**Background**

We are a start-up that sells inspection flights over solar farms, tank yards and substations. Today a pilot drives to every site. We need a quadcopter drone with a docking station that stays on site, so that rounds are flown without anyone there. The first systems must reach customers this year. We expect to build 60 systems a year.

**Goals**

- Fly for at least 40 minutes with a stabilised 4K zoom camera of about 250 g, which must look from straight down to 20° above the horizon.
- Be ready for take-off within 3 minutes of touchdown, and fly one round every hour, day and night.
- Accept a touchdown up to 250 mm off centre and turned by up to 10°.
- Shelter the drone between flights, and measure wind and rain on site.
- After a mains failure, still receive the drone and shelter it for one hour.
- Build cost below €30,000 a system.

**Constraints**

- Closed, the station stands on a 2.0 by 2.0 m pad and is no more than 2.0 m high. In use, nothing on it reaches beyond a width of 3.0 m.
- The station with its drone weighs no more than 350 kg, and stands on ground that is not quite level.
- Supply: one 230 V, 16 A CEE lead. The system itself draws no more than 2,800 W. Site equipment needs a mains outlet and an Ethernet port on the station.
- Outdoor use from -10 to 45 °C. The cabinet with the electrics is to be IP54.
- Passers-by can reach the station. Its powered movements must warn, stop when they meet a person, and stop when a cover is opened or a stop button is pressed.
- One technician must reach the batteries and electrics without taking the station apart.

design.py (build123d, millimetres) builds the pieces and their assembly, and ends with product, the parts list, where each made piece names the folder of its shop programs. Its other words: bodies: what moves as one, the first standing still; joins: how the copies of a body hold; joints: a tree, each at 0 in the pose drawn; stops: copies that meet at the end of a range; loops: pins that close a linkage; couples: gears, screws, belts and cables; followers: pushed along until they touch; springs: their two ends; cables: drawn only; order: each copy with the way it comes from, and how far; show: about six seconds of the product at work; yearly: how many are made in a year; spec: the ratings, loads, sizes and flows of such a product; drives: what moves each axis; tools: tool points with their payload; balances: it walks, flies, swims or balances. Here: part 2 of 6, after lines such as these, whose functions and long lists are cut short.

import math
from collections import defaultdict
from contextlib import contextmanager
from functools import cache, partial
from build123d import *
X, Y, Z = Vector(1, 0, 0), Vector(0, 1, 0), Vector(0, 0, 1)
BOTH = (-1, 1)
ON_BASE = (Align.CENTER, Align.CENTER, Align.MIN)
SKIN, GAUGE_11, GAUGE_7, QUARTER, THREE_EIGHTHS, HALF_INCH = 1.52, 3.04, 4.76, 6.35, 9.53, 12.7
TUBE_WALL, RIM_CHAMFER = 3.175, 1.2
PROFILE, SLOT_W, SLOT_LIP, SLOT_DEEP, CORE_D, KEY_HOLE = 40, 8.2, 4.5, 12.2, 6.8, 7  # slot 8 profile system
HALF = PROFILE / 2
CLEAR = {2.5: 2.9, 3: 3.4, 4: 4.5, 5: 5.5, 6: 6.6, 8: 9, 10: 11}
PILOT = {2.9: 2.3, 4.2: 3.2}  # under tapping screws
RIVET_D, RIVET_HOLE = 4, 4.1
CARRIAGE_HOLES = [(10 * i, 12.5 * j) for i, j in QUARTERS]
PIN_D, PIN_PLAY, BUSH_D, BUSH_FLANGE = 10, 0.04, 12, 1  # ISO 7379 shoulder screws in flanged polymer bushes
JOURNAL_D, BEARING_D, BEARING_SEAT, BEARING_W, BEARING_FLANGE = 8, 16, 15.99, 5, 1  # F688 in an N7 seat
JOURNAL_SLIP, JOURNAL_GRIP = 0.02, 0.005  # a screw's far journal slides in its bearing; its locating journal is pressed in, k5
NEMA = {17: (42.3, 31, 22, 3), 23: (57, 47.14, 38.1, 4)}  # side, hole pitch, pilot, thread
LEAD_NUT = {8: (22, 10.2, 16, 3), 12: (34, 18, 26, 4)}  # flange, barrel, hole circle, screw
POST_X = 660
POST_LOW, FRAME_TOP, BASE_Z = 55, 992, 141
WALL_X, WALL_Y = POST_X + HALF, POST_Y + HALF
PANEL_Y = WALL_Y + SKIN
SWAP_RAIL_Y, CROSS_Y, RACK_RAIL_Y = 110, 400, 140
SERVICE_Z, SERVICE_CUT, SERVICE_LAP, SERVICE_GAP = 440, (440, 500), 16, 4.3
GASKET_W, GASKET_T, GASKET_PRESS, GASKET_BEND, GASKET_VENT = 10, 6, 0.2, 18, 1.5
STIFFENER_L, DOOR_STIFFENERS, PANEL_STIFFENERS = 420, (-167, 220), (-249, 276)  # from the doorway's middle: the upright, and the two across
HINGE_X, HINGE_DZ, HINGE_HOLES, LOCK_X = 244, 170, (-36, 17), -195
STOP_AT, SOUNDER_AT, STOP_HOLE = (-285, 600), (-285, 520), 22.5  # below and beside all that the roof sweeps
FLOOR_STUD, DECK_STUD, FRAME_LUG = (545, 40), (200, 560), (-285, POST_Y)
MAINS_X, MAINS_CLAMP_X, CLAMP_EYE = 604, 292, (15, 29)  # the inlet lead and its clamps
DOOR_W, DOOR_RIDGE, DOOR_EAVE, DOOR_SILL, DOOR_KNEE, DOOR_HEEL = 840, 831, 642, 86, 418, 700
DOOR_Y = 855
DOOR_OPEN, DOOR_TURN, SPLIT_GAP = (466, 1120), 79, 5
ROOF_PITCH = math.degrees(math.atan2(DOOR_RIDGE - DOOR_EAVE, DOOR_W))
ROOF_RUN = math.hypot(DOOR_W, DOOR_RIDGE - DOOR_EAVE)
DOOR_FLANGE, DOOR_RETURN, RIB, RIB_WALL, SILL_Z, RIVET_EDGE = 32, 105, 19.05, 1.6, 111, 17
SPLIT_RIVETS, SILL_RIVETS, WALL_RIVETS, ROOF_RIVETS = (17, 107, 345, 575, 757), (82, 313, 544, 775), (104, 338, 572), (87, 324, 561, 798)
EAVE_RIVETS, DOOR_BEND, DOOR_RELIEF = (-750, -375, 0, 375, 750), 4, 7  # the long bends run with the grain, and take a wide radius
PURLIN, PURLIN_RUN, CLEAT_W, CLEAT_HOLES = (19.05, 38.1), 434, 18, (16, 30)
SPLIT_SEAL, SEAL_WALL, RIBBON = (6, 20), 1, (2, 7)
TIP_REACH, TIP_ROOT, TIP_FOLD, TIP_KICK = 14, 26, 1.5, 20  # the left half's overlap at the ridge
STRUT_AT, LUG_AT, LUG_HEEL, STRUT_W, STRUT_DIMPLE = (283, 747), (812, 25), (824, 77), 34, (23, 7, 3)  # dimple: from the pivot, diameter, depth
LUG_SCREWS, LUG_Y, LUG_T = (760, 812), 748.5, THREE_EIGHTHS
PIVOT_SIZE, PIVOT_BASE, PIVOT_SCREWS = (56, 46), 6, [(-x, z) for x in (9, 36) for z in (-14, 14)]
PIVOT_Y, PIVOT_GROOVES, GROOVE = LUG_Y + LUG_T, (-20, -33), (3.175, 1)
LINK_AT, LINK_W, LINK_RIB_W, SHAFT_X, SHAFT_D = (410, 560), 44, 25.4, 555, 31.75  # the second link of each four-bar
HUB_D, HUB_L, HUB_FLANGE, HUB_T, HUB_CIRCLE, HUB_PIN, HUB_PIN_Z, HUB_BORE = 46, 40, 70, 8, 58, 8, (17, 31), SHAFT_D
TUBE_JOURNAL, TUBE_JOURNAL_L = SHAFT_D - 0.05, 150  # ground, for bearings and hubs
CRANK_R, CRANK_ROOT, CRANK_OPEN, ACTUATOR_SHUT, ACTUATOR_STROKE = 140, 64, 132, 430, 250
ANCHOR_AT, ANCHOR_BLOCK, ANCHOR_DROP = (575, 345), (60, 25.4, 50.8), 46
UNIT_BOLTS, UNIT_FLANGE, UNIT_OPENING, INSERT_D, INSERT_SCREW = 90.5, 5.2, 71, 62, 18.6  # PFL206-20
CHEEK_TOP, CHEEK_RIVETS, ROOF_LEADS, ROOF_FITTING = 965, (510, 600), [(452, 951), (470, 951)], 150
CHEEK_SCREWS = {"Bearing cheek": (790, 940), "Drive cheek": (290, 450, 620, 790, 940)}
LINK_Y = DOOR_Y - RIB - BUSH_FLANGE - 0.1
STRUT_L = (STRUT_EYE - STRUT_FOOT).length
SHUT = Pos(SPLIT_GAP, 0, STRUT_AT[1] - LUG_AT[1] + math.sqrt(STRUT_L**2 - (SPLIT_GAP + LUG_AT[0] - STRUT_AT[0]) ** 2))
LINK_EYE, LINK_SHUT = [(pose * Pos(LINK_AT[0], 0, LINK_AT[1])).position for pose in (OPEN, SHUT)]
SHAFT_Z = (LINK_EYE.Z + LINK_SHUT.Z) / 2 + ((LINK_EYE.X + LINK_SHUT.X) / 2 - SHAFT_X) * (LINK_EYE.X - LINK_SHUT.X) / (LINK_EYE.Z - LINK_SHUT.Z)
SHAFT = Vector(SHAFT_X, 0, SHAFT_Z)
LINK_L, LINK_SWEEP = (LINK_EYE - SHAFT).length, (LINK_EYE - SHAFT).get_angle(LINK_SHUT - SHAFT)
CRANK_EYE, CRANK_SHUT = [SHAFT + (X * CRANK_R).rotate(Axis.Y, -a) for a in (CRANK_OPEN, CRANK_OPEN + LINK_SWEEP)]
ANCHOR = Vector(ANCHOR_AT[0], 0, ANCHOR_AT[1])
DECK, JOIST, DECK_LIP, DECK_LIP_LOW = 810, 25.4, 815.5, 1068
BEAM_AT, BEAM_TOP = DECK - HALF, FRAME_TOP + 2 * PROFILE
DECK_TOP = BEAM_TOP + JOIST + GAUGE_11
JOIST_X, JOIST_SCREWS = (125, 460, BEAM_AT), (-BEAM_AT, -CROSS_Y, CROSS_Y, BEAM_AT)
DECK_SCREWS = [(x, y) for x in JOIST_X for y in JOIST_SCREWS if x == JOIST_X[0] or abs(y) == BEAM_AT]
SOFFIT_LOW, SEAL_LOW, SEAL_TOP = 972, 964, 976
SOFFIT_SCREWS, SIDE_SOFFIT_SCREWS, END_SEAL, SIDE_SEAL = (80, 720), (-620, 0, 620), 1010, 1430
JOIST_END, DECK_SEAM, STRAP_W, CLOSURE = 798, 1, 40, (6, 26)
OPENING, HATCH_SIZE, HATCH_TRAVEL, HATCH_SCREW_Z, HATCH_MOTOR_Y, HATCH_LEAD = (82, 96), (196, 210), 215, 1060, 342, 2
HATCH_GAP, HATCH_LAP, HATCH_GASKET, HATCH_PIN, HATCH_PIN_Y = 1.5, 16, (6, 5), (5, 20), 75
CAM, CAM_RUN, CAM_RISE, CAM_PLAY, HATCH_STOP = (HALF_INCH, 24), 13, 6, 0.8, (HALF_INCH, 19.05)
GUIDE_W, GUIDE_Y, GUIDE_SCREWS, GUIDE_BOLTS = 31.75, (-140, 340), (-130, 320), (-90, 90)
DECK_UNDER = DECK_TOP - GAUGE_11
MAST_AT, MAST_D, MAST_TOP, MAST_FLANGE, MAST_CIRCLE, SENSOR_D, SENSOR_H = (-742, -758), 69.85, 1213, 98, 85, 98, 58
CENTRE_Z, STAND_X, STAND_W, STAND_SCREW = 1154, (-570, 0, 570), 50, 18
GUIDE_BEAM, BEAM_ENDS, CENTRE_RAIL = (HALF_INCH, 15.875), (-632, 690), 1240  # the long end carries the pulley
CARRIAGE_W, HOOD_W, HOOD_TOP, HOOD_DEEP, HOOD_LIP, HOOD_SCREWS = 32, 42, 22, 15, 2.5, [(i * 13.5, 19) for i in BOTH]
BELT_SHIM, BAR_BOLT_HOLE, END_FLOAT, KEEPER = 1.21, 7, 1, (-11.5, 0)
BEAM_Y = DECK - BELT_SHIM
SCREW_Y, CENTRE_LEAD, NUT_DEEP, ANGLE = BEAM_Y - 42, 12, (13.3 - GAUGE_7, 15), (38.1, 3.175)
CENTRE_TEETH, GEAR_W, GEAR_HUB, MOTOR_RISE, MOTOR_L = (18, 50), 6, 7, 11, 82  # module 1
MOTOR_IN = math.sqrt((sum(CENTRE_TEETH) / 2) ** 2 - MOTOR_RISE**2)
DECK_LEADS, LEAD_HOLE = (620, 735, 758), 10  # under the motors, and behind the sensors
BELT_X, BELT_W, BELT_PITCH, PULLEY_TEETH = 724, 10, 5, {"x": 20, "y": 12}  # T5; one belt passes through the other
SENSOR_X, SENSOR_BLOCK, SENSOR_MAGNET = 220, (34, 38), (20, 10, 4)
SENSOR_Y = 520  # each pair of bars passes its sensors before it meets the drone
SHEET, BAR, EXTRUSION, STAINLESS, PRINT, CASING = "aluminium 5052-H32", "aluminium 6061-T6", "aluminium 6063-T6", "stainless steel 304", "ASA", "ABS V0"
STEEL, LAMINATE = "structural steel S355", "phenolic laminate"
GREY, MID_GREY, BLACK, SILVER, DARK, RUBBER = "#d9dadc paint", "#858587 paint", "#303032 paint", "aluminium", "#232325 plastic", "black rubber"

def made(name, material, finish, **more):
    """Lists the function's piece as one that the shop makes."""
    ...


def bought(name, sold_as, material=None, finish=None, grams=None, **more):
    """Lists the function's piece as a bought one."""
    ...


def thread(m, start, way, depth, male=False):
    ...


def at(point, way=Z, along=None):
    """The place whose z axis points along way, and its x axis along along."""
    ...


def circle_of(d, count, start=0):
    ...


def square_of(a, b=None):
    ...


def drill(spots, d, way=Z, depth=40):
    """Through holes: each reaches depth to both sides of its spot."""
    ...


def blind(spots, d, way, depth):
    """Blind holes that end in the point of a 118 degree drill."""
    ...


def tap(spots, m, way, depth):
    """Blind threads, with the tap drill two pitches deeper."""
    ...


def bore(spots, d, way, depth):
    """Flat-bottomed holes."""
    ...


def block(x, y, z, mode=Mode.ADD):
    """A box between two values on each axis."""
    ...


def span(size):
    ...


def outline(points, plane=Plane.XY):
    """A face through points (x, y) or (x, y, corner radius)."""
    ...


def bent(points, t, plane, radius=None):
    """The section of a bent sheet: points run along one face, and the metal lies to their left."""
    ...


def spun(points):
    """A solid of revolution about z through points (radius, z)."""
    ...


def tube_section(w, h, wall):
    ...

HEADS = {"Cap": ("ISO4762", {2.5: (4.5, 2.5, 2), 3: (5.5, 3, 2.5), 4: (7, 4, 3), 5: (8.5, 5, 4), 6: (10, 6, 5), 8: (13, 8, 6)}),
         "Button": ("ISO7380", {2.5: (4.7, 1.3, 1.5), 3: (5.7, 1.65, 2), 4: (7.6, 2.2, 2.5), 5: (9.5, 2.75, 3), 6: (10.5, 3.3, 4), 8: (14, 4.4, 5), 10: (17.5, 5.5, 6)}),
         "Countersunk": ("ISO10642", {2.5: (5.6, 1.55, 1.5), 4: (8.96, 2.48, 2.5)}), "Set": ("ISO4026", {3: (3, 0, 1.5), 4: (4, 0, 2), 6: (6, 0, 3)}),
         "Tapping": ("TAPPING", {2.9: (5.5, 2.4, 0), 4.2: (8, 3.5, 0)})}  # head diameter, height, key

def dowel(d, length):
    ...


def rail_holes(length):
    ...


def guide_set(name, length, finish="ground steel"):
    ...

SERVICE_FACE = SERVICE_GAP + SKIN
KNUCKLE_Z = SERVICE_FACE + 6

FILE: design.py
@made("Stiffener", EXTRUSION, SILVER)
def make_stiffener():
    """Bonded inside a door and beside its doorway, so that both sheets stay flat against the gasket."""
    with BuildPart() as piece:
        extrude(tube_section(RIB, RIB, RIB_WALL), STIFFENER_L / 2, both=True)
    return piece.part


@bought("Service gasket", f"self-adhesive hollow D seal {GASKET_W} x {GASKET_T}, soft EPDM sponge, 2 m off the roll", "foam", RUBBER, 25)
def make_service_gasket():
    """As the shut door flattens it, by 28%, which takes about 35 N a metre. Its flat back lies on z = 0, and its ends are glued together at the bottom."""
    wide, high = (size + SERVICE_LAP for size in SERVICE_CUT)
    with BuildLine() as path:
        FilletPolyline(*square_of(wide / 2, high / 2), radius=GASKET_BEND, close=True)
    with BuildPart() as piece:
        for wall, mode in ((0, Mode.ADD), (SEAL_WALL, Mode.SUBTRACT)):
            with BuildSketch(Plane(path.wire() @ 0, x_dir=Z, z_dir=path.wire() % 0)):
                RectangleRounded(2 * (SERVICE_GAP + GASKET_PRESS - wall), GASKET_W - 2 * wall, 2 * SEAL_WALL - wall)
                with Locations((wall, 0)):
                    Rectangle(GASKET_T + 1, GASKET_W + 1, align=(Align.MIN, Align.CENTER), mode=Mode.INTERSECT)
            sweep(path=path.wire(), mode=mode)
        bore([(0, high / 2, SERVICE_GAP / 2)], GASKET_VENT, -Y, GASKET_W)
    return piece.part


@bought("Hinge leaf", "offset surface hinge 50 x 70, zinc", "zinc", BLACK, 45)
def make_hinge_leaf():
    with BuildPart() as piece:
        block((-6, 28), span(50), (0, 3))
        for y in (-25, 13):
            block((-6, 6), (y, y + 12), (0, KNUCKLE_Z + 6))
        with Locations(at((0, 0, KNUCKLE_Z), Y)):
            Cylinder(2.5, 50)
        drill([(HINGE_HOLES[1], j * 15) for j in BOTH], RIVET_HOLE)
    return piece.part


@bought("Hinge wing", "offset surface hinge 50 x 70, zinc", "zinc", BLACK, 40)
def make_hinge_wing():
    with BuildPart() as piece:
        block((-46, -14), span(50), (SERVICE_FACE, SERVICE_FACE + 3))
        block((-14, 0), span(25.6), (SERVICE_FACE, SERVICE_FACE + 3))
        with Locations(at((0, 0, KNUCKLE_Z), Y)):
            Cylinder(6, 25.6)
        drill([(0, 0, KNUCKLE_Z)], 5.1, Y)
        drill([(HINGE_HOLES[0], j * 15) for j in BOTH], RIVET_HOLE)
    return piece.part


LOCK, STOP = "quarter-turn cabinet lock, 22 mm hole, IP65", "emergency stop button 22 mm, mushroom 40, 2 NC contacts"
PANEL_THREAD = {"d": 22, "pitch": 1.5, "from": (0, 0, 0), "to": (0, 0, -14)}  # M22 x 1.5


@bought("Lock housing", LOCK, "zinc", "chrome", 35, threads=[{**PANEL_THREAD, "male": True}])
def make_lock_housing():
    return spun([(6, -16), (11, -16), (11, 0), (14, 0), (14, 3), (11, 5), (8, 5), (8, 0), (6, 0)])


@bought("Lock barrel", LOCK, "zinc", "chrome", 25, threads=[thread(5, (0, 0, -16.2), Z, 9)])
def make_lock_barrel():
    with BuildPart() as piece:
        add(spun([(0, -16.2), (5.95, -16.2), (5.95, 0.1), (7.9, 0.1), (7.9, 4.5), (0, 4.5)]))
        block(span(2), span(10), (2, 5), Mode.SUBTRACT)
        bore([(0, 0, -16.2)], 5, Z, 9)
    return piece.part


@bought("Lock tongue", "cranked tongue 45 for quarter-turn lock", "mild steel", "zinc steel", 22)
def make_lock_tongue():
    with BuildPart() as piece:
        reach = SERVICE_FACE + SKIN
        extrude(outline([(10, -16.2), (10, -19.2), (-19, -19.2), (-23, -reach - 3), (-42, -reach - 3), (-42, -reach), (-20, -reach), (-16, -16.2)], Plane.XZ), 9, both=True)
        for j in BOTH:  # ramps that draw the door in
            extrude(outline([(j * 3, -reach), (j * 9, -reach), (j * 9, -reach - 2.7)], Plane.YZ.offset(-42)), 22, X, mode=Mode.SUBTRACT)
        drill([(0, 0)], CLEAR[5])
    return piece.part


@bought("Panel nut", "panel nut M22 x 1.5", "brass", "nickel", 9, threads=[{**PANEL_THREAD, "male": False, "to": (0, 0, -5)}])
def make_panel_nut():
    with BuildPart() as piece:
        with BuildSketch():
            RegularPolygon(13.5, 6, major_radius=False)
            Circle(11, mode=Mode.SUBTRACT)
        extrude(amount=-5)
    return piece.part


@bought("Stop button", STOP, "polyamide", "#c8201c plastic", 45, threads=[{**PANEL_THREAD, "male": True}])
def make_stop_button():
    return spun([(0, -48), (10, -48), (10, -14), (11, -14), (11, 0), (15, 0), (15, 10), (9, 10), (9, 16), (20, 16), (20, 24, 3), (12, 29), (0, 29)])


@bought("Sounder", "panel sounder with flashing lamp 22 mm, 24 V 0.5 W, 90 dB, IP65", "polyamide", "#e0a020 plastic", 25, threads=[{**PANEL_THREAD, "male": True}])
def make_sounder():
    return spun([(0, -42), (10, -42), (10, -14), (11, -14), (11, 0), (15, 0), (15, 12, 3), (0, 12)])


@bought("Mains clamp", "strain-relief cable clamp for a 9 mm cable, M5", "polyamide", DARK, 10)
def make_mains_clamp():
    out, high = CLAMP_EYE
    with BuildPart() as piece:
        extrude(outline([(-7, 0), (out + 8, 0), (out + 8, high + 8, 6), (out - 8, high + 8, 6), (out - 8, 4), (-7, 4)], Plane.YZ), 7, both=True)
        drill([(0, out, high)], 9, X)
        drill([(0, 0)], CLEAR[5])
    return piece.part


@bought("Door switch", "magnetic safety door switch, 2 NC, 24 V", "polyamide", DARK, 30)
def make_door_switch():
    with BuildPart() as piece:
        Box(50, 14, 14, align=ON_BASE)
    return piece.part


bought("Door magnet", "coded magnet for a safety door switch", "polyamide and ferrite", DARK, 25)(make_door_switch)


# ================================================================ roof halves
def roof_line(run, inward):
    """A point so far down the roof from the ridge, and so far under its skin."""
    point = Vector(run, -inward).rotate(Axis.Z, -ROOF_PITCH)
    return point.X, DOOR_RIDGE + point.Y


SLOPE = Plane((0, 0, DOOR_RIDGE), x_dir=Y, z_dir=X.rotate(Axis.Y, ROOF_PITCH))  # x along the ridge, y out of the roof, z down the slope
WALL_OUT, ROOF_SEAT = DOOR_W - SKIN, at(SLOPE.offset(ROOF_FITTING).origin, SLOPE.y_dir, Y)
EDGE_RIVETS = [(WALL_OUT - RIVET_EDGE, z) for z in WALL_RIVETS], [roof_line(run, RIVET_EDGE) for run in ROOF_RIVETS]
DOUBLER_RIVETS = [(LUG_Y + LUG_T / 2 + j * 22, DOOR_SILL + 70) for j in BOTH]
PURLIN_SEAT = at(SLOPE.offset(PURLIN_RUN).origin, SLOPE.y_dir, SLOPE.z_dir)  # on the roof's outside, with y along the ridge


def end_plate(ridge):
    with BuildPart() as piece:
        extrude(outline([(0, 0, 2), (DOOR_KNEE, 0), (DOOR_HEEL, DOOR_SILL), (DOOR_W, DOOR_SILL, 2), (DOOR_W, DOOR_EAVE, 2), ridge]), SKIN, Z)
        drill([(RIB / 2, z) for z in SPLIT_RIVETS] + [(x, SILL_Z) for x in SILL_RIVETS] + EDGE_RIVETS[0] + EDGE_RIVETS[1], RIVET_HOLE)
    return piece.part


@made("End plate", SHEET, GREY)
def make_end_plate():
    return end_plate((0, DOOR_RIDGE, 2))


@made("Rear lap plate", SHEET, GREY)
def make_rear_lap_plate():
    """End plate of the left half. At the ridge it runs on into a tip, kicked outward, which leads the other half in and laps over it."""
    flap, land = Plane((-TIP_FOLD, 0, 0), x_dir=X.rotate(Axis.Y, TIP_KICK), z_dir=Z.rotate(Axis.Y, TIP_KICK)), 1
    root, reach, knee = DOOR_RIDGE - TIP_ROOT, (TIP_REACH - TIP_FOLD) / flap.x_dir.X, flap.from_local_coords((-land, 0, 0))
    with BuildPart() as piece:
        add(end_plate((0, DOOR_RIDGE)))
        extrude(bent([(knee.X, knee.Z), (-TIP_FOLD, 0), (0, 0)], SKIN, Plane.XZ.offset(-root)), TIP_ROOT, Y)
        extrude(outline([(-land, root), (-land, DOOR_RIDGE), (-reach - 0.5, roof_line(-TIP_REACH, 0)[1], 0.5), (TIP_FOLD - SPLIT_SEAL[0], root)], flap), SKIN, flap.z_dir)
    return piece.part


@made("Front lap plate", SHEET, GREY)
def make_front_lap_plate():
    with BuildPart() as piece:
        mirror(make_rear_lap_plate(), Plane.XY.offset(SKIN / 2))
    return piece.part


@made("Roof sheet", SHEET, GREY)
def make_roof_sheet():
    with BuildPart() as piece:
        slope = [(DOOR_W, DOOR_EAVE - DOOR_FLANGE), (DOOR_W, DOOR_EAVE), (0, DOOR_RIDGE), (0, DOOR_RIDGE - DOOR_FLANGE)]
        extrude(bent(slope, SKIN, Plane.XZ, DOOR_BEND), DOOR_Y - DOOR_RELIEF, both=True)
        extrude(bent([(DOOR_Y, -DOOR_FLANGE), (DOOR_Y, 0), (-DOOR_Y, 0), (-DOOR_Y, -DOOR_FLANGE)], SKIN, SLOPE.offset(12), DOOR_BEND), ROOF_RUN - 24, SLOPE.z_dir)
        drill([(x, j * DOOR_Y, z) for x, z in EDGE_RIVETS[1] for j in BOTH], RIVET_HOLE, Y, 3)
        drill([(DOOR_W, y, DOOR_EAVE - 20) for y in EAVE_RIVETS], RIVET_HOLE, X, 3)
        drill([PURLIN_SEAT.position + Y * y for y in EAVE_RIVETS], RIVET_HOLE, SLOPE.y_dir, 3)
        drill([ROOF_SEAT.position], STOP_HOLE, SLOPE.y_dir, 3)  # for the weather station or the antenna
    return piece.part


@made("Side wall", SHEET, GREY)
def make_side_wall():
    """Its lower edge turns in under the deck."""
    with BuildPart() as piece:
        extrude(bent([(DOOR_W - DOOR_RETURN, DOOR_SILL), (WALL_OUT, DOOR_SILL), (WALL_OUT, DOOR_EAVE - 6)], SKIN, Plane.XZ, DOOR_BEND), DOOR_Y - DOOR_RELIEF, both=True)
        flanges = [(WALL_OUT - DOOR_FLANGE, -DOOR_Y), (WALL_OUT, -DOOR_Y), (WALL_OUT, DOOR_Y), (WALL_OUT - DOOR_FLANGE, DOOR_Y)]
        extrude(bent(flanges, SKIN, Plane.XY.offset(DOOR_SILL + DOOR_RELIEF), DOOR_BEND), DOOR_EAVE - DOOR_SILL - 47, Z)
        drill([(x, j * DOOR_Y, z) for x, z in EDGE_RIVETS[0] for j in BOTH], RIVET_HOLE, Y, 3)
        drill([(WALL_OUT, y, DOOR_EAVE - 20) for y in EAVE_RIVETS] + [(WALL_OUT, j * y, z) for y, z in DOUBLER_RIVETS for j in BOTH], RIVET_HOLE, X, 3)
        drill([(x, j * (LUG_Y + LUG_T / 2), DOOR_SILL) for x in LUG_SCREWS for j in BOTH], CLEAR[5], Z, 3)
    return piece.part


SPLIT_RIB_L, SILL_RIB_SPAN, LINK_RIB_SPAN = 790, (RIB, DOOR_W - DOOR_FLANGE - 4), (SILL_Z + RIB / 2, 694)
# a cleat's place: its corner, with x along the riveted leg and z along the screwed one
SILL_CLEATS = [at((LINK_AT[0] + i * LINK_RIB_W / 2, 0, LINK_RIB_SPAN[0]), Z, X * i) for i in BOTH]
PURLIN_CLEATS = {j: at((0, j * (DOOR_Y - RIB), -SKIN - PURLIN[1]), -Z, Y * -j) for j in BOTH}


@made("Purlin", EXTRUSION, SILVER)
def make_purlin():
    """Carries the roof sheet at mid-slope, and ties the front link rib to the rear one."""
    with BuildPart() as piece:
        extrude(Pos(0, 0, -SKIN - PURLIN[1] / 2) * (Plane.XZ * tube_section(*PURLIN, RIB_WALL)), DOOR_Y - DOOR_RELIEF, both=True)
        drill([(0, y, -SKIN) for y in EAVE_RIVETS] + [(cleat * Pos(x, 0)).position for cleat in PURLIN_CLEATS.values() for x in CLEAT_HOLES], RIVET_HOLE, Z, 4)
    return piece.part


@made("Rib cleat", EXTRUSION, SILVER)
def make_rib_cleat():
    leg, wall = ANGLE
    with BuildPart() as piece:
        extrude(outline([(0, 0), (leg, 0), (leg, wall), (wall, wall), (wall, leg), (0, leg)], Plane.XZ), CLEAT_W / 2, both=True)
        drill([(x, 0) for x in CLEAT_HOLES], RIVET_HOLE, Z, 5)
        drill([(0, 0, z) for z in CLEAT_HOLES], CLEAR[5], X, 5)
    return piece.part


@made("Split rib", EXTRUSION, SILVER)
def make_split_rib():
    with BuildPart() as piece:
        extrude(tube_section(RIB, RIB, RIB_WALL), SPLIT_RIB_L)
        drill([(0, RIB / 2, z) for z in SPLIT_RIVETS], RIVET_HOLE, Y, 4)
    return piece.part


@made("Sill rib", EXTRUSION, SILVER)
def make_sill_rib():
    with BuildPart() as piece:
        extrude(Plane.YZ.offset(SILL_RIB_SPAN[0]) * tube_section(RIB, RIB, RIB_WALL), SILL_RIB_SPAN[1] - SILL_RIB_SPAN[0])
        drill([(x, 0, 0) for x in SILL_RIVETS], RIVET_HOLE, Y)  # both walls, so that it fits either end
        drill([((cleat * Pos(x, 0)).position.X, 0, RIB / 2) for cleat in SILL_CLEATS for x in CLEAT_HOLES], RIVET_HOLE, Z, 4)
    return piece.part


@made("Link rib", BAR, SILVER)
def make_link_rib():
    """Carries the drive link's pivot; cleats bolt it to the sill rib and to the purlin."""
    with BuildPart() as piece:
        block(span(LINK_RIB_W), span(RIB), LINK_RIB_SPAN)
        drill([(0, 0, LINK_AT[1])], 8, Y)
        drill([(0, 0, LINK_RIB_SPAN[0] + z) for z in CLEAT_HOLES], CLEAR[5], X)
        drill([(x - LINK_AT[0], 0, z) for x, z in (roof_line(PURLIN_RUN, SKIN + PURLIN[1] + drop) for drop in CLEAT_HOLES)], 5, Y)
    return piece.part


def seal_strip(length):
    """Hollow EPDM arch with a flat back, which lies on x = 0; the shut roof squeezes it by a sixth."""
    high, wide = SPLIT_SEAL
    rise = high - SEAL_WALL
    r = (wide**2 / 4 + rise**2) / (2 * rise)
    with BuildPart() as piece:
        for wall, mode in ((0, Mode.ADD), (SEAL_WALL, Mode.SUBTRACT)):
            with BuildSketch():
                with Locations((r - high, 0)):
                    Circle(r - wall)
                with Locations((-wall, 0)):
                    Rectangle(high + 1, wide - 4 * wall, align=(Align.MAX, Align.CENTER), mode=Mode.INTERSECT)
            extrude(amount=length, mode=mode)
    return piece.part


@made("Split seal", "rubber EPDM", "#4a4a4c rubber")
def make_split_seal():
    return seal_strip(SPLIT_RIB_L + 14)


@made("Ridge seal", "rubber EPDM", "#4a4a4c rubber")
def make_ridge_seal():
    return seal_strip(2 * (DOOR_Y - 5))


@made("Ridge gutter", "rubber EPDM", "#4a4a4c rubber")
def make_ridge_gutter():
    """One on each half: their lips meet under the shut ridge, and lead what passes the seals out over the deck's ends."""
    edge, lip, back = DOOR_RIDGE - DOOR_FLANGE, -SPLIT_GAP, 10
    with BuildPart() as piece:
        extrude(outline([(SKIN, edge + 14), (SKIN, edge - 1), (back, edge - 8), (back, edge - 14), (lip + 2, edge - 14), (lip + 2, edge - 4), (lip, edge - 4), (lip, edge - 16),
                         (back + 2, edge - 16), (back + 2, edge - 7), (SKIN + 2, edge), (SKIN + 2, edge + 14)], Plane.XZ), DOOR_Y - RIB - 2, both=True)
    return piece.part


def make_ribbon(length):
    with BuildPart() as piece:
        block((-RIBBON[0], 0), span(RIBBON[1]), (0, length))
    return piece.part


for edge, length in (("Split", SPLIT_RIB_L + 14), ("Ridge", 2 * (DOOR_Y - 5)), ("Side", SIDE_SEAL)):
    bought(f"{edge} ribbon", f"pressure-sensitive ribbon switch for safety edges, 24 V, {length} long", "PVC and steel", DARK, round(0.02 * length))(partial(make_ribbon, length))


@bought("Weather station", "ultrasonic wind and rain sensor, RS-485, 24 V 3 W, IP66, M22 stem", "ASA", "#d9dadc plastic", 300, threads=[{**PANEL_THREAD, "male": True}])
def make_weather_station():
    with BuildPart() as piece:
        add(spun([(0, -14), (11, -14), (11, 0), (20, 0), (20, 30), (40, 40), (40, 62), (0, 62)]))
        with Locations((0, 0, 62)), PolarLocations(34, 4):
            Cylinder(3, 18, align=ON_BASE)
        add(spun([(0, 80), (40, 80), (40, 90, 4), (0, 100)]))
    return piece.part


@bought("Roof antenna", "low-profile outdoor antenna for LTE and 2.4 GHz, IP67, M22 stem", "ASA", DARK, 160, threads=[{**PANEL_THREAD, "male": True}])
def make_roof_antenna():
    return spun([(0, -14), (11, -14), (11, 0), (48, 0), (42, 40, 14), (0, 40)])


@made("Lug doubler", SHEET, SILVER)
def make_lug_doubler():
    with BuildPart() as piece:
        low, out = DOOR_SILL + SKIN, WALL_OUT - SKIN
        extrude(bent([(DOOR_W - DOOR_RETURN + 6, low), (out, low), (out, low + 85)], GAUGE_11, Plane.XZ), 35, both=True)
        drill([(x, 0, low) for x in LUG_SCREWS], CLEAR[5], Z, 5)
        drill([(out, y - LUG_Y - LUG_T / 2, z) for y, z in DOUBLER_RIVETS], RIVET_HOLE, X, 5)
    return piece.part


@made("Door lug", BAR, BLACK)
def make_door_lug():
    x, z = LUG_AT
    with BuildPart() as piece:
        extrude(outline([(x - 72, DOOR_SILL), (x - 72, DOOR_SILL - 15, 3), (x - 17, DOOR_SILL - 26, 6), (x - 12, z - 12, 11), (x + 12, z - 12, 11), (x + 21, DOOR_SILL)]), LUG_T, Z)
        drill([LUG_AT], 8)
        drill([LUG_HEEL], 4)
        tap([(u, DOOR_SILL, LUG_T / 2) for u in LUG_SCREWS], 5, -Y, 9)
    return piece.part


# ================================================================ roof linkage
@made("Strut", BAR, "#3a3a3c paint")
def make_strut():
    side = [(-12, 11, 10), (30, STRUT_W / 2, 20), (STRUT_L - 30, STRUT_W / 2, 20), (STRUT_L + 12, 11, 10)]
    with BuildPart() as piece:
        extrude(outline(side + [(x, -y, r) for x, y, r in side[::-1]]), LUG_T, Z)
        drill([(0, 0), (STRUT_L, 0)], BUSH_D)
        blind([(STRUT_DIMPLE[0], 0, LUG_T)], STRUT_DIMPLE[1], -Z, STRUT_DIMPLE[2])
    return piece.part


@made("Pivot block", BAR, BLACK)
def make_pivot_block():
    high = PIVOT_Y - PANEL_Y
    with BuildPart() as piece:
        with BuildSketch():
            with Locations((10 - PIVOT_SIZE[0] / 2, 0)):
                RectangleRounded(*PIVOT_SIZE, 7)
        extrude(amount=PIVOT_BASE)
        with BuildSketch():
            SlotCenterPoint((-17, 0), (0, 0), 17)
        extrude(amount=high)
        for x in PIVOT_GROOVES:
            block((x - GROOVE[0] / 2, x + GROOVE[0] / 2), span(PIVOT_SIZE[1]), (high - GROOVE[1], high), Mode.SUBTRACT)
        drill([(0, 0)], 8)
        drill(PIVOT_SCREWS, CLEAR[5])
    return piece.part


def lever_outline(length, boss_d, root_w, eye_d):
    """A tapered arm on the torque tube."""
    with BuildSketch() as arm:
        Circle(boss_d / 2)
        Polygon((0, -root_w / 2), (length, -eye_d / 2), (length, eye_d / 2), (0, root_w / 2), align=None)
        with Locations((length, 0)):
            Circle(eye_d / 2)
            Circle(BUSH_D / 2, mode=Mode.SUBTRACT)
        Circle(SHAFT_D / 2 + 0.15, mode=Mode.SUBTRACT)
    return arm.sketch


HUB_SCREWS = circle_of(HUB_CIRCLE, 6, 30)


@made("Drive link", BAR, BLACK)
def make_drive_link():
    with BuildPart() as piece:
        extrude(lever_outline(LINK_L, HUB_FLANGE + 4, LINK_W, 30), -THREE_EIGHTHS)
        drill(HUB_SCREWS, 6)
    return piece.part


@made("Crank", STEEL, BLACK)
def make_crank():
    with BuildPart() as piece:
        extrude(lever_outline(CRANK_R, CRANK_ROOT + 2, CRANK_ROOT, 26), QUARTER / 2, both=True)
    return piece.part


@bought("Sleeve bush", "steel-backed PTFE sleeve bush 10 x 12 x 6", "steel and PTFE", "zinc steel", 1.5)
def make_sleeve_bush():
    return spun([(PIN_D / 2, -3), (BUSH_D / 2 - 0.3, -3), (BUSH_D / 2, -2.4), (BUSH_D / 2, 3), (PIN_D / 2, 3)])


HUB_PROFILE = [(HUB_BORE / 2 + 0.5, 0), (HUB_FLANGE / 2, 0), (HUB_FLANGE / 2, HUB_T - 0.5), (HUB_FLANGE / 2 - 0.5, HUB_T), (HUB_D / 2, HUB_T), (HUB_D / 2, HUB_L - 0.5),
               (HUB_D / 2 - 0.5, HUB_L), (HUB_BORE / 2 + 0.5, HUB_L), (HUB_BORE / 2, HUB_L - 0.5), (HUB_BORE / 2, 0.5)]
HUB_Y = LINK_Y - THREE_EIGHTHS


@made("Hub", BAR, BLACK)
def make_hub():
    with BuildPart() as piece:
        add(spun(HUB_PROFILE))
        drill(HUB_SCREWS, CLEAR[6])
        drill([(0, 0, z) for z in HUB_PIN_Z], HUB_PIN, X)
    return piece.part


@made("Torque tube", STEEL, BLACK)
def make_torque_tube():
    with BuildPart() as piece:
        with BuildSketch(Plane.XZ):
            Circle(SHAFT_D / 2)
            Circle(SHAFT_D / 2 - TUBE_WALL, mode=Mode.SUBTRACT)
        extrude(amount=LINK_Y, both=True)
        with Locations(*[at((0, j * LINK_Y, 0), Y * -j) for j in BOTH]):
            add(spun([(TUBE_JOURNAL / 2, 0), (SHAFT_D, 0), (SHAFT_D, TUBE_JOURNAL_L), (TUBE_JOURNAL / 2, TUBE_JOURNAL_L)]), mode=Mode.SUBTRACT)
        drill([(0, j * (HUB_Y - z), 0) for j in BOTH for z in HUB_PIN_Z], HUB_PIN, LINK_EYE - SHAFT)
    return piece.part


@bought("Shaft seal", "V-ring seal VA 32, EPDM", "rubber EPDM", RUBBER, 2)
def make_shaft_seal():
    """Grips the torque tube; its lip runs on the panel, which lies on z = 0."""
    r = 0.97 * SHAFT_D / 2
    return spun([(r, 6), (r, 2), (r + 4.6, -0.2), (r + 4.8, 0.4), (r + 1.8, 2.6), (r + 4.4, 2.6), (r + 2.8, 6)])


def cheek(name, low):
    """Carries a bearing of the torque tube between a post and the pivot beam."""
    near, far = CHEEK_RIVETS[0] - 18, WALL_X - 4
    with BuildPart() as piece:
        extrude(outline([(near, low, 5), (far, low, 5), (far, CHEEK_TOP, 5), (near, CHEEK_TOP, 20)]), QUARTER, Z)
        drill([(SHAFT_X, SHAFT_Z)], UNIT_OPENING)
        drill([(SHAFT_X, SHAFT_Z + i * UNIT_BOLTS / 2) for i in BOTH], CLEAR[10])
        drill([(POST_X, z) for z in CHEEK_SCREWS[name]], CLEAR[6])
        drill([(x, STRUT_AT[1]) for x in CHEEK_RIVETS], RIVET_HOLE)
    return piece.part


ANCHOR_BOLTS = [(ANCHOR.X + u, ANCHOR.Z - ANCHOR_DROP + v) for u, v in square_of(17, 13)]
ANCHOR_LOW = ANCHOR.Z - ANCHOR_DROP - ANCHOR_BLOCK[2] / 2


@made("Bearing cheek", BAR, SILVER)
def make_bearing_cheek():
    return cheek("Bearing cheek", STRUT_AT[1] - HALF)


@made("Drive cheek", BAR, SILVER)
def make_drive_cheek():
    """Reaches down to the actuator's foot, so that the actuator's force stays in this plate."""
    with BuildPart() as piece:
        add(cheek("Drive cheek", round(ANCHOR_LOW) - 4))
        drill(ANCHOR_BOLTS, CLEAR[8])
        drill([ANCHOR_AT], 26)  # for the pivot's nut and its socket
    return piece.part


BEARING_UNIT = "oval flange bearing unit PFL206-20, 1 1/4 in bore, pressed housing, sealed"


@bought("Bearing housing", BEARING_UNIT, "mild steel", "zinc steel", 190)
def make_bearing_housing():
    """Two like shells; the rear dome lies in the cheek's opening."""
    with BuildPart() as piece:
        extrude(outline([(0, -UNIT_BOLTS / 2 - 19, 11), (50, 0, 40), (0, UNIT_BOLTS / 2 + 19, 11), (-50, 0, 40)]), UNIT_FLANGE, Z)
        with Locations((0, 0, UNIT_FLANGE / 2)):
            add(spun([(0, -9), (32.5, -9), (34, 0), (32.5, 9), (0, 9)]))
        drill([(0, 0)], INSERT_D + 0.1)
        drill([(0, i * UNIT_BOLTS / 2) for i in BOTH], CLEAR[10])
    return piece.part


@bought("Bearing insert", BEARING_UNIT, "bearing steel", "ground steel", 240, threads=[thread(6, (20.5, 0, INSERT_SCREW), -X, 4.6)])
def make_bearing_insert():
    with BuildPart() as piece:
        with Locations((0, 0, UNIT_FLANGE / 2)):
            add(spun([(SHAFT_D / 2, -8), (INSERT_D / 2, -8), (INSERT_D / 2, 8), (20.5, 8), (20.5, 22), (SHAFT_D / 2, 22)]))
        bore([(10, 0, INSERT_SCREW)], 6, X, 15)
    return piece.part


@made("Actuator anchor", BAR, SILVER)
def make_actuator_anchor():
    (x, z), half = ANCHOR_AT, ANCHOR_BLOCK[0] / 2
    side = [(half, ANCHOR_LOW, 3), (half, ANCHOR_LOW + ANCHOR_BLOCK[2], 6), (11, z + 13, 11)]
    with BuildPart() as piece:
        extrude(outline([(x + u, v, r) for u, v, r in side] + [(x - u, v, r) for u, v, r in side[::-1]]), QUARTER, Z)
        drill([ANCHOR_AT], BUSH_D)
        drill(ANCHOR_BOLTS, CLEAR[8])
    return piece.part


@made("Anchor block", BAR, SILVER)
def make_anchor_block():
    wide, thick, high = ANCHOR_BLOCK
    with BuildPart() as piece:
        block((ANCHOR.X - wide / 2, ANCHOR.X + wide / 2), (ANCHOR_LOW, ANCHOR_LOW + high), (0, thick))
        drill(ANCHOR_BOLTS, CLEAR[8])
    return piece.part


ACTUATOR = f"electric linear actuator 24 V 7 A, 3000 N, 14 mm/s, stroke {ACTUATOR_STROKE}, self-locking, built-in driver with current limit and hand release, Hall encoder, two adjustable end switches"
EYE_W, PISTON_Z = 30, 76
# set where the piston stands with the roof shut and open; each cuts the driver and reports to the control board
END_SWITCH_Z = [PISTON_Z + (eye - ANCHOR).length - ACTUATOR_SHUT for eye in (CRANK_SHUT, CRANK_EYE)]

@bought("Actuator housing", ACTUATOR, "aluminium and zinc", SILVER, 1560)
def make_actuator_housing():
    with BuildPart() as piece:
        with BuildSketch(Plane.XY.offset(20)):
            SlotCenterPoint((-23, 0), (0, 0), 52)
        extrude(amount=45)  # gearbox
        fillet(piece.edges().filter_by(Plane.XY), 2.5)
        block(span(28), span(EYE_W), (0, 21))
        with Locations(at((0, 0, 0), Y)):
            Cylinder(14, EYE_W)
        with Locations((-46, 0, 65)):
            Cylinder(21, 92, align=ON_BASE)  # motor
        add(spun([(12.65, 65), (19, 65), (19, ACTUATOR_SHUT - 92), (20.5, ACTUATOR_SHUT - 92), (20.5, ACTUATOR_SHUT - 78), (12.65, ACTUATOR_SHUT - 78)]))
        block(span(40), span(QUARTER + 0.3), (-20, 18), Mode.SUBTRACT)
        drill([(0, 0)], PIN_D + 0.02, Y)
    return piece.part


@bought("End switch", ACTUATOR, "polyamide", DARK, 12)
def make_end_switch():
    """A reed switch on a band round the actuator's tube."""
    with BuildPart() as piece:
        Cylinder(20, 10)
        block((0, 28), span(10), span(24))
        drill([(0, 0)], 38)
    return piece.part


@bought("Actuator rod", ACTUATOR, "stainless steel", "chrome", 740)
def make_actuator_rod():
    with BuildPart() as piece:
        add(spun([(0, 66), (12.5, 66), (12.5, ACTUATOR_SHUT - 74), (0, ACTUATOR_SHUT - 74)]))
        block(span(25), span(EYE_W), (ACTUATOR_SHUT - 74, ACTUATOR_SHUT))  # fork
        with Locations(at((0, 0, ACTUATOR_SHUT), Y)):
            Cylinder(12.5, EYE_W)
        block(span(40), span(QUARTER + 0.3), (ACTUATOR_SHUT - 66, ACTUATOR_SHUT + 20), Mode.SUBTRACT)
        drill([(0, 0, ACTUATOR_SHUT)], PIN_D + 0.02, Y)
    return piece.part


# ================================================================ deck
@made("Joist", EXTRUSION, SILVER)
def make_joist():
    with BuildPart() as piece:
        extrude(Plane.XZ * tube_section(JOIST, JOIST, RIB_WALL), JOIST_END, both=True)
        drill([(0, j * BEAM_AT) for j in BOTH], CLEAR[4])
    return piece.part


@made("Hatch joist", EXTRUSION, SILVER)
def make_hatch_joist():
    with BuildPart() as piece:
        extrude(Plane.XZ * tube_section(JOIST, JOIST, RIB_WALL), JOIST_END, both=True)
        drill([(0, y) for y in JOIST_SCREWS + GUIDE_BOLTS], CLEAR[4])
        drill([(0, y, -JOIST / 2) for y in GUIDE_SCREWS], PILOT[4.2], Z, 4)
    return piece.part


@made("Deck closure", "foam", RUBBER)
def make_deck_closure():
    """A plain strip of closed-cell sponge across the joists' ends, which the deck squeezes."""
    with BuildPart() as piece:
        block(span(2 * BEAM_AT + JOIST), (0, CLOSURE[0]), (0, CLOSURE[1]))
    return piece.part


@made("Seam strap", SHEET, SILVER)
def make_seam_strap():
    """Bonded under the joint of the deck's halves."""
    with BuildPart() as piece:
        block(span(STRAP_W), (HATCH_SIZE[1] / 2 + 1, JOIST_END - 1), (-SKIN, 0))
    return piece.part


@bought("Seam sealant", "polyurethane joint sealant, grey, poured", "polyurethane rubber", "#8a8a8c rubber", 3)
def make_seam_sealant():
    with BuildPart() as piece:
        block(span(DECK_SEAM), (OPENING[1], DECK), (0, GAUGE_11))
    return piece.part


LEAD_SPOTS = {"Right deck": [(DECK_LEADS[0], -DECK_LEADS[1]), (SENSOR_X, DECK_LEADS[2])],
              "Left deck": [(DECK_LEADS[1], -DECK_LEADS[0]), (SENSOR_X, -DECK_LEADS[2]), *[(DECK_LEADS[2], j * SENSOR_Y) for j in BOTH], (-MAST_AT[0], -MAST_AT[1])]}


def make_sealing_grommet(t, r=2.4):
    return spun([(r, -t - 1.5), (4.8, -t - 1.5), (5.5, -t - 0.4), (5.5, -t), (LEAD_HOLE / 2, -t), (LEAD_HOLE / 2, 0), (7.5, 0), (6, 2), (r, 2)])


bought("Deck grommet", "sealing rubber grommet, 10 hole, 3 panel", "rubber", RUBBER, 1)(partial(make_sealing_grommet, GAUGE_11))
bought("Wall grommet", "sealing rubber grommet, 10 hole, 1.5 panel", "rubber", RUBBER, 1)(partial(make_sealing_grommet, SKIN))


def deck_half(name):
    under = DECK_UNDER
    with BuildPart() as piece:
        extrude(bent([(-DECK_LIP, DECK_LIP_LOW), (-DECK_LIP, under), (DECK_LIP, under), (DECK_LIP, DECK_LIP_LOW)], GAUGE_11, Plane.YZ.offset(DECK_SEAM / 2)), DECK - DECK_SEAM, X)
        for x in STAND_X[1:]:
            for j in BOTH:
                block((x - STAND_W / 2 - 1, x + STAND_W / 2 + 1), (j * (DECK - 0.5), j * (DECK + 12)), (under - 6, DECK_TOP), Mode.SUBTRACT)
        with BuildSketch(Plane.XY.offset(under)):
            RectangleRounded(2 * OPENING[0], 2 * OPENING[1], 8)
        extrude(amount=GAUGE_11, mode=Mode.SUBTRACT)
        drill([(*spot, DECK_TOP) for spot in LEAD_SPOTS[name]], LEAD_HOLE, Z, 5)
        with Locations(*[(x, y, DECK_TOP) for x, y in DECK_SCREWS + [(JOIST_X[0], y) for y in GUIDE_BOLTS]]):
            CounterSinkHole(CLEAR[4] / 2, HEADS["Countersunk"][1][4][0] / 2, 5, 90)
    return piece.part


@made("Right deck", SHEET, GREY)
def make_right_deck():
    with BuildPart() as piece:
        add(deck_half("Right deck"))
        drill([(*DECK_STUD, DECK_TOP)], 5, Z, 5)
    return piece.part


@made("Left deck", SHEET, GREY)
def make_left_deck():
    x, y = -MAST_AT[0], -MAST_AT[1]
    with BuildPart() as piece:
        add(deck_half("Left deck"))
        drill([(DECK_STUD[0], -DECK_STUD[1], DECK_TOP)], 5, Z, 5)
        drill([(x + u, y + v, DECK_TOP) for u, v in circle_of(MAST_CIRCLE, 4, 45)], RIVET_HOLE, Z, 5)
    return piece.part


def soffit(inner, length, holes):
    """Closes the overhang from below; its drip edge carries the seal."""
    with BuildPart() as piece:
        extrude(bent([(DECK + SKIN, SOFFIT_LOW), (DECK + SKIN, FRAME_TOP), (inner, FRAME_TOP)], SKIN, Plane.YZ), length / 2, both=True)
        drill([(x, BEAM_AT, FRAME_TOP) for x in holes], CLEAR[5], Z, 5)
    return piece.part


@made("End soffit", SHEET, GREY)
def make_end_soffit():
    return soffit(WALL_Y, DECK - 1, [x - DECK / 2 for x in SOFFIT_SCREWS])


@made("Side soffit", SHEET, GREY)
def make_side_soffit():
    return soffit(WALL_X, 2 * WALL_Y - 1, SIDE_SOFFIT_SCREWS)


SEAL_GRIP = [(DECK + 4.5, SEAL_TOP), (DECK + SKIN, SEAL_TOP), (DECK + SKIN, SOFFIT_LOW), (DECK, SOFFIT_LOW), (DECK, SEAL_TOP), (DECK - 3, SEAL_TOP)]
SILL_SHUT, BULB_D = SHUT.position.Z + DOOR_SILL + SKIN, 14
BULB_Z = SILL_SHUT + 0.35 * BULB_D  # the shut roof squeezes it by 15%
RIBBON_Z = BULB_Z + 4


def lip_seal(reach, length):
    lip = [(DECK - 3, SEAL_LOW), (DECK + 4.5, SEAL_LOW), (DECK + 4.5, SEAL_TOP - 4), (reach, SEAL_TOP - 3), (reach, SEAL_TOP - 1.5)]
    with BuildPart() as piece:
        extrude(outline(SEAL_GRIP + lip, Plane.YZ), length / 2, both=True)
    return piece.part


@made("End seal", "rubber EPDM", RUBBER)
def make_end_seal():
    """A splash lip that reaches to the sill rib of the shut roof."""
    return lip_seal(DOOR_Y - RIB - 0.5, END_SEAL)


@made("Corner seal", "rubber EPDM", RUBBER)
def make_corner_seal():
    """Its shorter lip lets the drive link pass; the slot faces down, behind the end plate."""
    return lip_seal(HUB_Y - 0.8, DECK - END_SEAL / 2)


@made("Side seal", "rubber EPDM", RUBBER)
def make_side_seal():
    with BuildPart() as piece:
        extrude(outline(SEAL_GRIP + [(DECK - 3, BULB_Z), (DECK + 4.5, BULB_Z)], Plane.YZ), SIDE_SEAL / 2, both=True)
        with Locations(at((0, DECK + SKIN / 2, BULB_Z), X)):
            Cylinder(BULB_D / 2, SIDE_SEAL)
            Cylinder(BULB_D / 2 - 1.2, SIDE_SEAL, mode=Mode.SUBTRACT)
        block(span(SIDE_SEAL), (DECK + SKIN / 2 - 4.5, DECK + SKIN / 2 + 4.5), (RIBBON_Z, RIBBON_Z + 2))  # seat of the ribbon switch
    return piece.part


@made("Mast flange", BAR, SILVER)
def make_mast_flange():
    with BuildPart() as piece:
        Cylinder(MAST_FLANGE / 2, GAUGE_7, align=ON_BASE)
        drill([(0, 0)], 30)
        drill(circle_of(MAST_CIRCLE, 4, 45), RIVET_HOLE)
    return piece.part


MAST_L, MAST_BORE = MAST_TOP - DECK_TOP - GAUGE_7, MAST_D - 2 * TUBE_WALL


@made("Mast", BAR, SILVER)
def make_mast():
    with BuildPart() as piece:
        add(spun([(MAST_BORE / 2, 0), (MAST_D / 2, 0), (MAST_D / 2, MAST_L), (MAST_BORE / 2, MAST_L)]))
        drill([(0, MAST_D / 2, MAST_L - 12)], CLEAR[4], Y, 8)
    return piece.part


@bought("Weather head", "GNSS base antenna with wind sensor for the landing, 24 V 3 W, IP67", "ASA", DARK, 380, threads=[thread(4, (0, MAST_BORE / 2 - 0.1, -12), -Y, 9)])
def make_weather_head():
    with BuildPart() as piece:
        add(spun([(0, -22), (MAST_BORE / 2 - 0.1, -22), (MAST_BORE / 2 - 0.1, 0), (SENSOR_D / 2, 0, 4), (SENSOR_D / 2, SENSOR_H, 8), (0, SENSOR_H)]))
        bore([(0, MAST_BORE / 2, -12)], 4, -Y, 9.1)
    return piece.part


# ---------------------------------------------------------------- lead screw steppers
def make_stepper(size, length):
    side, pitch, pilot, m = NEMA[size]
    with BuildPart() as piece:
        block(span(side), span(side), (-length, 0))
        chamfer(piece.edges().filter_by(Axis.Z), 0.07 * side)
        Cylinder(pilot / 2, 1.6, align=ON_BASE)
        bore(square_of(pitch / 2), m, -Z, 2 * m)
        bore([(0, 0, 1.6)], 8.1, -Z, 22)
    return piece.part


def make_stepper_screw(d, length, journal):
    """The motor's bearings locate it; its journal floats in the far bearing."""
    r = (JOURNAL_D - JOURNAL_SLIP) / 2
    tip = [(d / 2, length), (r, length), (r, length + journal - 0.5), (r - 0.5, length + journal), (0, length + journal)] if journal else [(d / 2, length - 1), (d / 2 - 1, length), (0, length)]
    return spun([(0, -20), (4, -20), *([(4, 3), (d / 2, 3)] if d > 8 else []), *tip])


def make_lead_nut(d):
    flange, barrel, circle, m = LEAD_NUT[d]
    with BuildPart() as piece:
        add(spun([(d / 2 + 0.05, -4), (flange / 2, -4), (flange / 2, 0), (barrel / 2, 0), (barrel / 2, 1.2 * d), (d / 2 + 0.05, 1.2 * d)]))
        drill(circle_of(circle, 2), CLEAR[m] - 0.2)
    return piece.part


def stepper_set(name, size, body, d, lead, length, journal, extra, grams):
    sold_as = f"lead screw stepper motor NEMA {size}, 24 V, Tr{d} x {lead}, {length:.0f} long, {extra}"
    _, pitch, _, m = NEMA[size]
    bought(name + " motor", sold_as, "laminated steel", BLACK, grams, threads=[thread(m, (x, y, 0), -Z, 2 * m) for x, y in square_of(pitch / 2)])(partial(make_stepper, size, body))
    bought(name + " screw", sold_as, STAINLESS, "rolled steel", round(0.0052 * d * d * length))(partial(make_stepper_screw, d, length, journal))
    bought(name + " nut", sold_as, "bronze", "brass", 5 * d - 26)(partial(make_lead_nut, d))


def stepper_holes(size, centre, way, across):
    _, pitch, pilot, m = NEMA[size]
    place = at(centre, way, across)
    drill([centre], pilot + 0.2, way, 10)
    drill([(place * Pos(spot)).position for spot in square_of(pitch / 2)], CLEAR[m], way, 10)


def nut_holes(d, centre, way, across):
    _, barrel, circle, m = LEAD_NUT[d]
    drill([centre], barrel + 0.5, way, 10)
    drill([Vector(centre) + across * (i * circle / 2) for i in BOTH], m, way, 10)


# ---------------------------------------------------------------- hatch
# Two cams carry the lid in until it meets the stop; their last 13 mm lift it flush into the deck and press its gasket.
HATCH_TAB_Y, CAM_X = HATCH_SIZE[1] / 2 + 11, JOIST_X[0] - JOIST / 2 - CAM_PLAY - CAM[0] / 2
HATCH_UNDER = DECK_TOP - QUARTER
HATCH_PIN_Z, CAM_SLOT = HATCH_UNDER - THREE_EIGHTHS / 2, Vector(0, -CAM_RUN, -CAM_RISE)
HATCH_PINS = [(x, y, HATCH_PIN_Z) for x, y in square_of(HATCH_SIZE[0] / 2, HATCH_PIN_Y)]
HATCH_SCREWS, CAM_SCREWS, STOP_Y = square_of(OPENING[0] - 10, OPENING[1] - 10), (BEAM_TOP + 5.5, BEAM_TOP + 17.5), -(HATCH_SIZE[1] + HATCH_STOP[0]) / 2
stepper_set("Hatch", 17, 34, 8, HATCH_LEAD, HATCH_MOTOR_Y - HATCH_SIZE[1] / 2 + 3, 0, "0.35 N m, 1.5 A, absolute encoder", 260)


@made("Hatch", SHEET, GREY)
def make_hatch():
    with BuildPart() as piece:
        with BuildSketch():
            RectangleRounded(*[2 * (half - HATCH_GAP) for half in OPENING], 8 - HATCH_GAP)
        extrude(amount=QUARTER)
        with Locations(*[(*spot, QUARTER) for spot in HATCH_SCREWS]):
            CounterSinkHole(CLEAR[4] / 2, HEADS["Countersunk"][1][4][0] / 2, 8, 90)
    return piece.part


@made("Hatch frame", BAR, SILVER)
def make_hatch_frame():
    with BuildPart() as piece:
        with BuildSketch(Plane.XY.offset(HATCH_UNDER)):
            RectangleRounded(*HATCH_SIZE, 4)
            RectangleRounded(*[2 * (half - HATCH_LAP) for half in OPENING], 12, mode=Mode.SUBTRACT)
        extrude(amount=-THREE_EIGHTHS)
        drill([(*spot, HATCH_UNDER) for spot in HATCH_SCREWS], 4)
        for spot in HATCH_PINS:
            blind([spot], HATCH_PIN[0], X * -math.copysign(1, spot[0]), HATCH_PIN[1] / 2 + 1)
    return piece.part


@made("Hatch gasket", "foam", RUBBER)
def make_hatch_gasket():
    """Soft closed-cell EPDM; squeezed by a third, it takes about 135 N."""
    with BuildPart() as piece:
        with BuildSketch():
            RectangleRounded(*[2 * (half + 1 + HATCH_GASKET[0]) for half in OPENING], 9 + HATCH_GASKET[0])
            RectangleRounded(*[2 * (half + 1) for half in OPENING], 9, mode=Mode.SUBTRACT)
        extrude(amount=HATCH_GASKET[1])
    return piece.part


@bought("Hatch pin", "ISO2338 {}x{}".format(*HATCH_PIN))
def make_hatch_pin():
    return dowel(*HATCH_PIN)


@made("Hatch cam", "acetal (POM)", "white plastic")
def make_hatch_cam():
    """Lies flat: x runs along the hatch's travel, y up from the guide."""
    slot, back = Vector(CAM_SLOT.Y, CAM_SLOT.Z), HATCH_TAB_Y - THREE_EIGHTHS
    with BuildPart() as piece:
        extrude(outline([(3 - HATCH_SIZE[1] / 2, 0, 2), (back, 0), (back, CAM[1]), (3 - HATCH_SIZE[1] / 2, CAM[1], 2)]), CAM[0] / 2, both=True)
        with BuildSketch():
            with Locations(*[Vector(j * HATCH_PIN_Y, HATCH_PIN_Z - BEAM_TOP) + slot / 2 for j in BOTH]):
                SlotCenterToCenter(slot.length, HATCH_PIN[0] + 0.3, rotation=math.degrees(math.atan2(CAM_RISE, CAM_RUN)))
        extrude(amount=CAM[0], both=True, mode=Mode.SUBTRACT)
        blind([(back, z - BEAM_TOP) for z in CAM_SCREWS], PILOT[4.2], -X, 17)
    return piece.part


@made("Hatch yoke", BAR, SILVER)
def make_hatch_yoke():
    end, low = CAM_X + CAM[0] / 2 - 0.5, BEAM_TOP + 0.5
    side = [(14, HATCH_SCREW_Z - 12, 4), (22, low, 4), (end, low, 1), (end, low + 22, 1)]
    with BuildPart() as piece:
        extrude(outline(side + [(-x, z, r) for x, z, r in side[::-1]], Plane.XZ.offset(-HATCH_TAB_Y)), THREE_EIGHTHS, -Y)
        nut_holes(8, (0, HATCH_TAB_Y, HATCH_SCREW_Z), Y, X)
        drill([(i * CAM_X, HATCH_TAB_Y, z) for i in BOTH for z in CAM_SCREWS], CLEAR[4], Y)
    return piece.part


@made("Hatch guide", BAR, SILVER)
def make_hatch_guide():
    """As on the right; the left one is turned over."""
    inner = CAM_X - CAM[0] / 2
    with BuildPart() as piece:
        block((inner, inner + GUIDE_W), GUIDE_Y, span(QUARTER))
        drill([(JOIST_X[0], y) for y in GUIDE_SCREWS], CLEAR[4])
        drill([(JOIST_X[0], y) for y in GUIDE_BOLTS] + [(CAM_X, STOP_Y)], 4)
    return piece.part


@made("Hatch stop", "acetal (POM)", "white plastic")
def make_hatch_stop():
    with BuildPart() as piece:
        Box(2 * CAM_X + CAM[0], *HATCH_STOP, align=ON_BASE)
        drill([(i * CAM_X, 0) for i in BOTH], CLEAR[4])
    return piece.part


@bought("Hatch buffer", "self-adhesive rubber bumper 9 x 8", "rubber", RUBBER, 0.6)
def make_hatch_buffer():
    high = HATCH_MOTOR_Y - GAUGE_11 - HATCH_TAB_Y - HATCH_TRAVEL
    return spun([(0, 0), (4.5, 0), (3.5, high, 1), (0, high)])


@made("Hatch motor bracket", SHEET, SILVER)
def make_hatch_motor_bracket():
    under = BEAM_TOP - PROFILE
    with BuildPart() as piece:
        extrude(bent([(CROSS_Y + HALF - 4, under), (HATCH_MOTOR_Y, under), (HATCH_MOTOR_Y, HATCH_SCREW_Z + 23)], GAUGE_11, Plane.YZ), 25, both=True)
        stepper_holes(17, (0, HATCH_MOTOR_Y, HATCH_SCREW_Z), Y, X)
        drill([(i * 14, CROSS_Y, under) for i in BOTH], CLEAR[5], Z, 5)
    return piece.part


# ================================================================ centring
guide_set("Centring", CENTRE_RAIL, "blackened steel")
PLATE_X, BEAM_BACK = BEAM_ENDS[1], SCREW_Y - BEAM_Y + GUIDE_BEAM[0] / 2
GEAR_X, BEAM_END_SCREWS = PLATE_X + THREE_EIGHTHS + 1, (-4.2, 4.2)
ANGLE_Y = SCREW_Y - NUT_DEEP[1]
MOTOR_SCREWS = [(MOTOR_IN + u, MOTOR_RISE + v) for u, v in circle_of(28, 4, 60)]
TWIN_SCREW = f"twin lead screw Tr12 x {CENTRE_LEAD}, left and right hand, machined ends, with two block nuts"
GEAR_MOTOR = "planetary gear motor 36 mm, 24 V, 1100 rpm, 0.2 N m, encoder"


@made("Stand", BAR, "#454547 paint")
def make_stand():
    with BuildPart() as piece:
        with BuildSketch():
            with Locations((0, (BEAM_TOP - HALF + CENTRE_Z) / 2)):
                RectangleRounded(STAND_W, CENTRE_Z - BEAM_TOP + HALF + GUIDE_BEAM[1], 2)
        extrude(amount=GAUGE_7)
        drill([(i * STAND_SCREW, CENTRE_Z) for i in BOTH], CLEAR[4])
        drill([(0, BEAM_TOP - HALF)], CLEAR[5])
    return piece.part


@made("Belt shim", SHEET, SILVER)
def make_belt_shim():
    """Drops over the stand's screws. Its gauge is chosen to tension the belt: beam, screw and nuts move as one."""
    with BuildPart() as piece:
        Box(STAND_W, GUIDE_BEAM[1], BELT_SHIM, align=ON_BASE)
        with BuildSketch():
            with Locations(*[(i * STAND_SCREW, -GUIDE_BEAM[1] / 2) for i in BOTH]):
                SlotCenterToCenter(GUIDE_BEAM[1], CLEAR[4], rotation=90)
        extrude(amount=BELT_SHIM, mode=Mode.SUBTRACT)
    return piece.part


@made("Guide beam", BAR, BLACK)
def make_guide_beam():
    """The rail lies on its +y face."""
    deep, high = GUIDE_BEAM
    with BuildPart() as piece:
        block(BEAM_ENDS, span(deep), span(high))
        tap([(x, deep / 2) for x in rail_holes(CENTRE_RAIL)], 3, -Y, 9.5)
        drill([(x + i * STAND_SCREW, 0) for x in STAND_X for i in BOTH], 4, Y)
        for i, x in zip(BOTH, BEAM_ENDS):
            tap([(x, 0, z) for z in BEAM_END_SCREWS], 4, X * -i, 9)
    return piece.part


@made("Sensor beam", BAR, BLACK)
def make_sensor_beam():
    with BuildPart() as piece:
        add(make_guide_beam())
        drill([(i * x, 0) for i in BOTH for x in (SENSOR_X, SENSOR_Y)], 4, Y)
    return piece.part


@made("Carriage plate", BAR, BLACK)
def make_carriage_plate():
    """Lies between a carriage and its nut, and stands up to take the hood."""
    side = [(HOOD_W / 2, -CARRIAGE_W / 2, 2), (HOOD_W / 2, HOOD_TOP, 1)]
    with BuildPart() as piece:
        extrude(outline(side + [(-x, y, r) for x, y, r in side[::-1]]), GAUGE_7, Z)
        drill(CARRIAGE_HOLES, CLEAR[3])
        drill(HOOD_SCREWS, 3)
    return piece.part


HOOD_UNDER = CARRIAGE_W / 2 + 0.2
MAGNET_SEAT = (0, -HOOD_DEEP / 2 + HOOD_LIP / 2, HOOD_UNDER + SENSOR_MAGNET[2] + 0.2)


@made("Carriage hood", PRINT, "#303032 plastic")
def make_carriage_hood():
    """Keeps rain off the carriage; its lip sweeps the rail's top, and its pocket takes the sensor's magnet."""
    lip, low = HOOD_LIP - HOOD_DEEP, GUIDE_BEAM[1] / 2 + 0.6
    with BuildPart() as piece:
        extrude(outline([(0, HOOD_UNDER), (0, HOOD_TOP), (-HOOD_DEEP, HOOD_TOP), (-HOOD_DEEP, low), (lip, low), (lip, HOOD_UNDER)], Plane.YZ), HOOD_W / 2, both=True)
        drill([(x, 0, z) for x, z in HOOD_SCREWS], CLEAR[3], Y)
        with Locations(at(MAGNET_SEAT, -Z, X)):
            Box(*[size + 0.3 for size in SENSOR_MAGNET], align=ON_BASE, mode=Mode.SUBTRACT)
    return piece.part


def screw_plate(points):
    with BuildPart() as piece:
        extrude(outline(points), THREE_EIGHTHS, Z)
        drill([(0, 0)], BEARING_SEAT)
        drill([(BEAM_BACK, z) for z in BEAM_END_SCREWS], 5)  # play to line the screw up
        drill([KEEPER], 4)
    return piece.part


@made("Screw plate", BAR, BLACK)
def make_screw_plate():
    """Its tail is flush with the beam."""
    side = [(SCREW_Y - BEAM_Y, GUIDE_BEAM[1] / 2 + 0.5, 1), (-24, GUIDE_BEAM[1] / 2 + 0.5, 5), (-6, 11, 10), (12, 11, 10)]
    return screw_plate([(x, -y, r) for x, y, r in side] + side[::-1])


@made("Motor plate", BAR, BLACK)
def make_motor_plate():
    back, front = SCREW_Y - BEAM_Y, MOTOR_IN + 20
    with BuildPart() as piece:
        add(screw_plate([(back, -12, 2), (front, -12, 12), (front, MOTOR_RISE + 19, 14), (MOTOR_IN - 14, MOTOR_RISE + 19, 8), (0, 12, 8), (back, 12, 2)]))
        drill([(MOTOR_IN, MOTOR_RISE)], 18.2)
        drill(MOTOR_SCREWS, CLEAR[3])
    return piece.part


@bought("Twin screw", TWIN_SCREW, STAINLESS, "blackened steel", 960)
def make_twin_screw():
    """Located at the pulley's end; the far journal slides in its bearing as the beam shrinks and grows."""
    shoulder, r, end = PLATE_X - BEARING_FLANGE, JOURNAL_D / 2, BELT_X + 14
    free, tail, slip = BEAM_ENDS[0] + BEARING_FLANGE + END_FLOAT, BEAM_ENDS[0] - 6, r - JOURNAL_SLIP / 2
    seat, grip = shoulder + BEARING_W, r + JOURNAL_GRIP / 2
    return spun([(0, tail), (r - 0.5, tail), (slip, tail + 0.5), (slip, free), (5.3, free), (6, free + 1), (6, shoulder - 1), (5.3, shoulder),
                 (grip, shoulder), (grip, seat), (r, seat + 1), (r, end - 0.5), (r - 0.5, end), (0, end)])
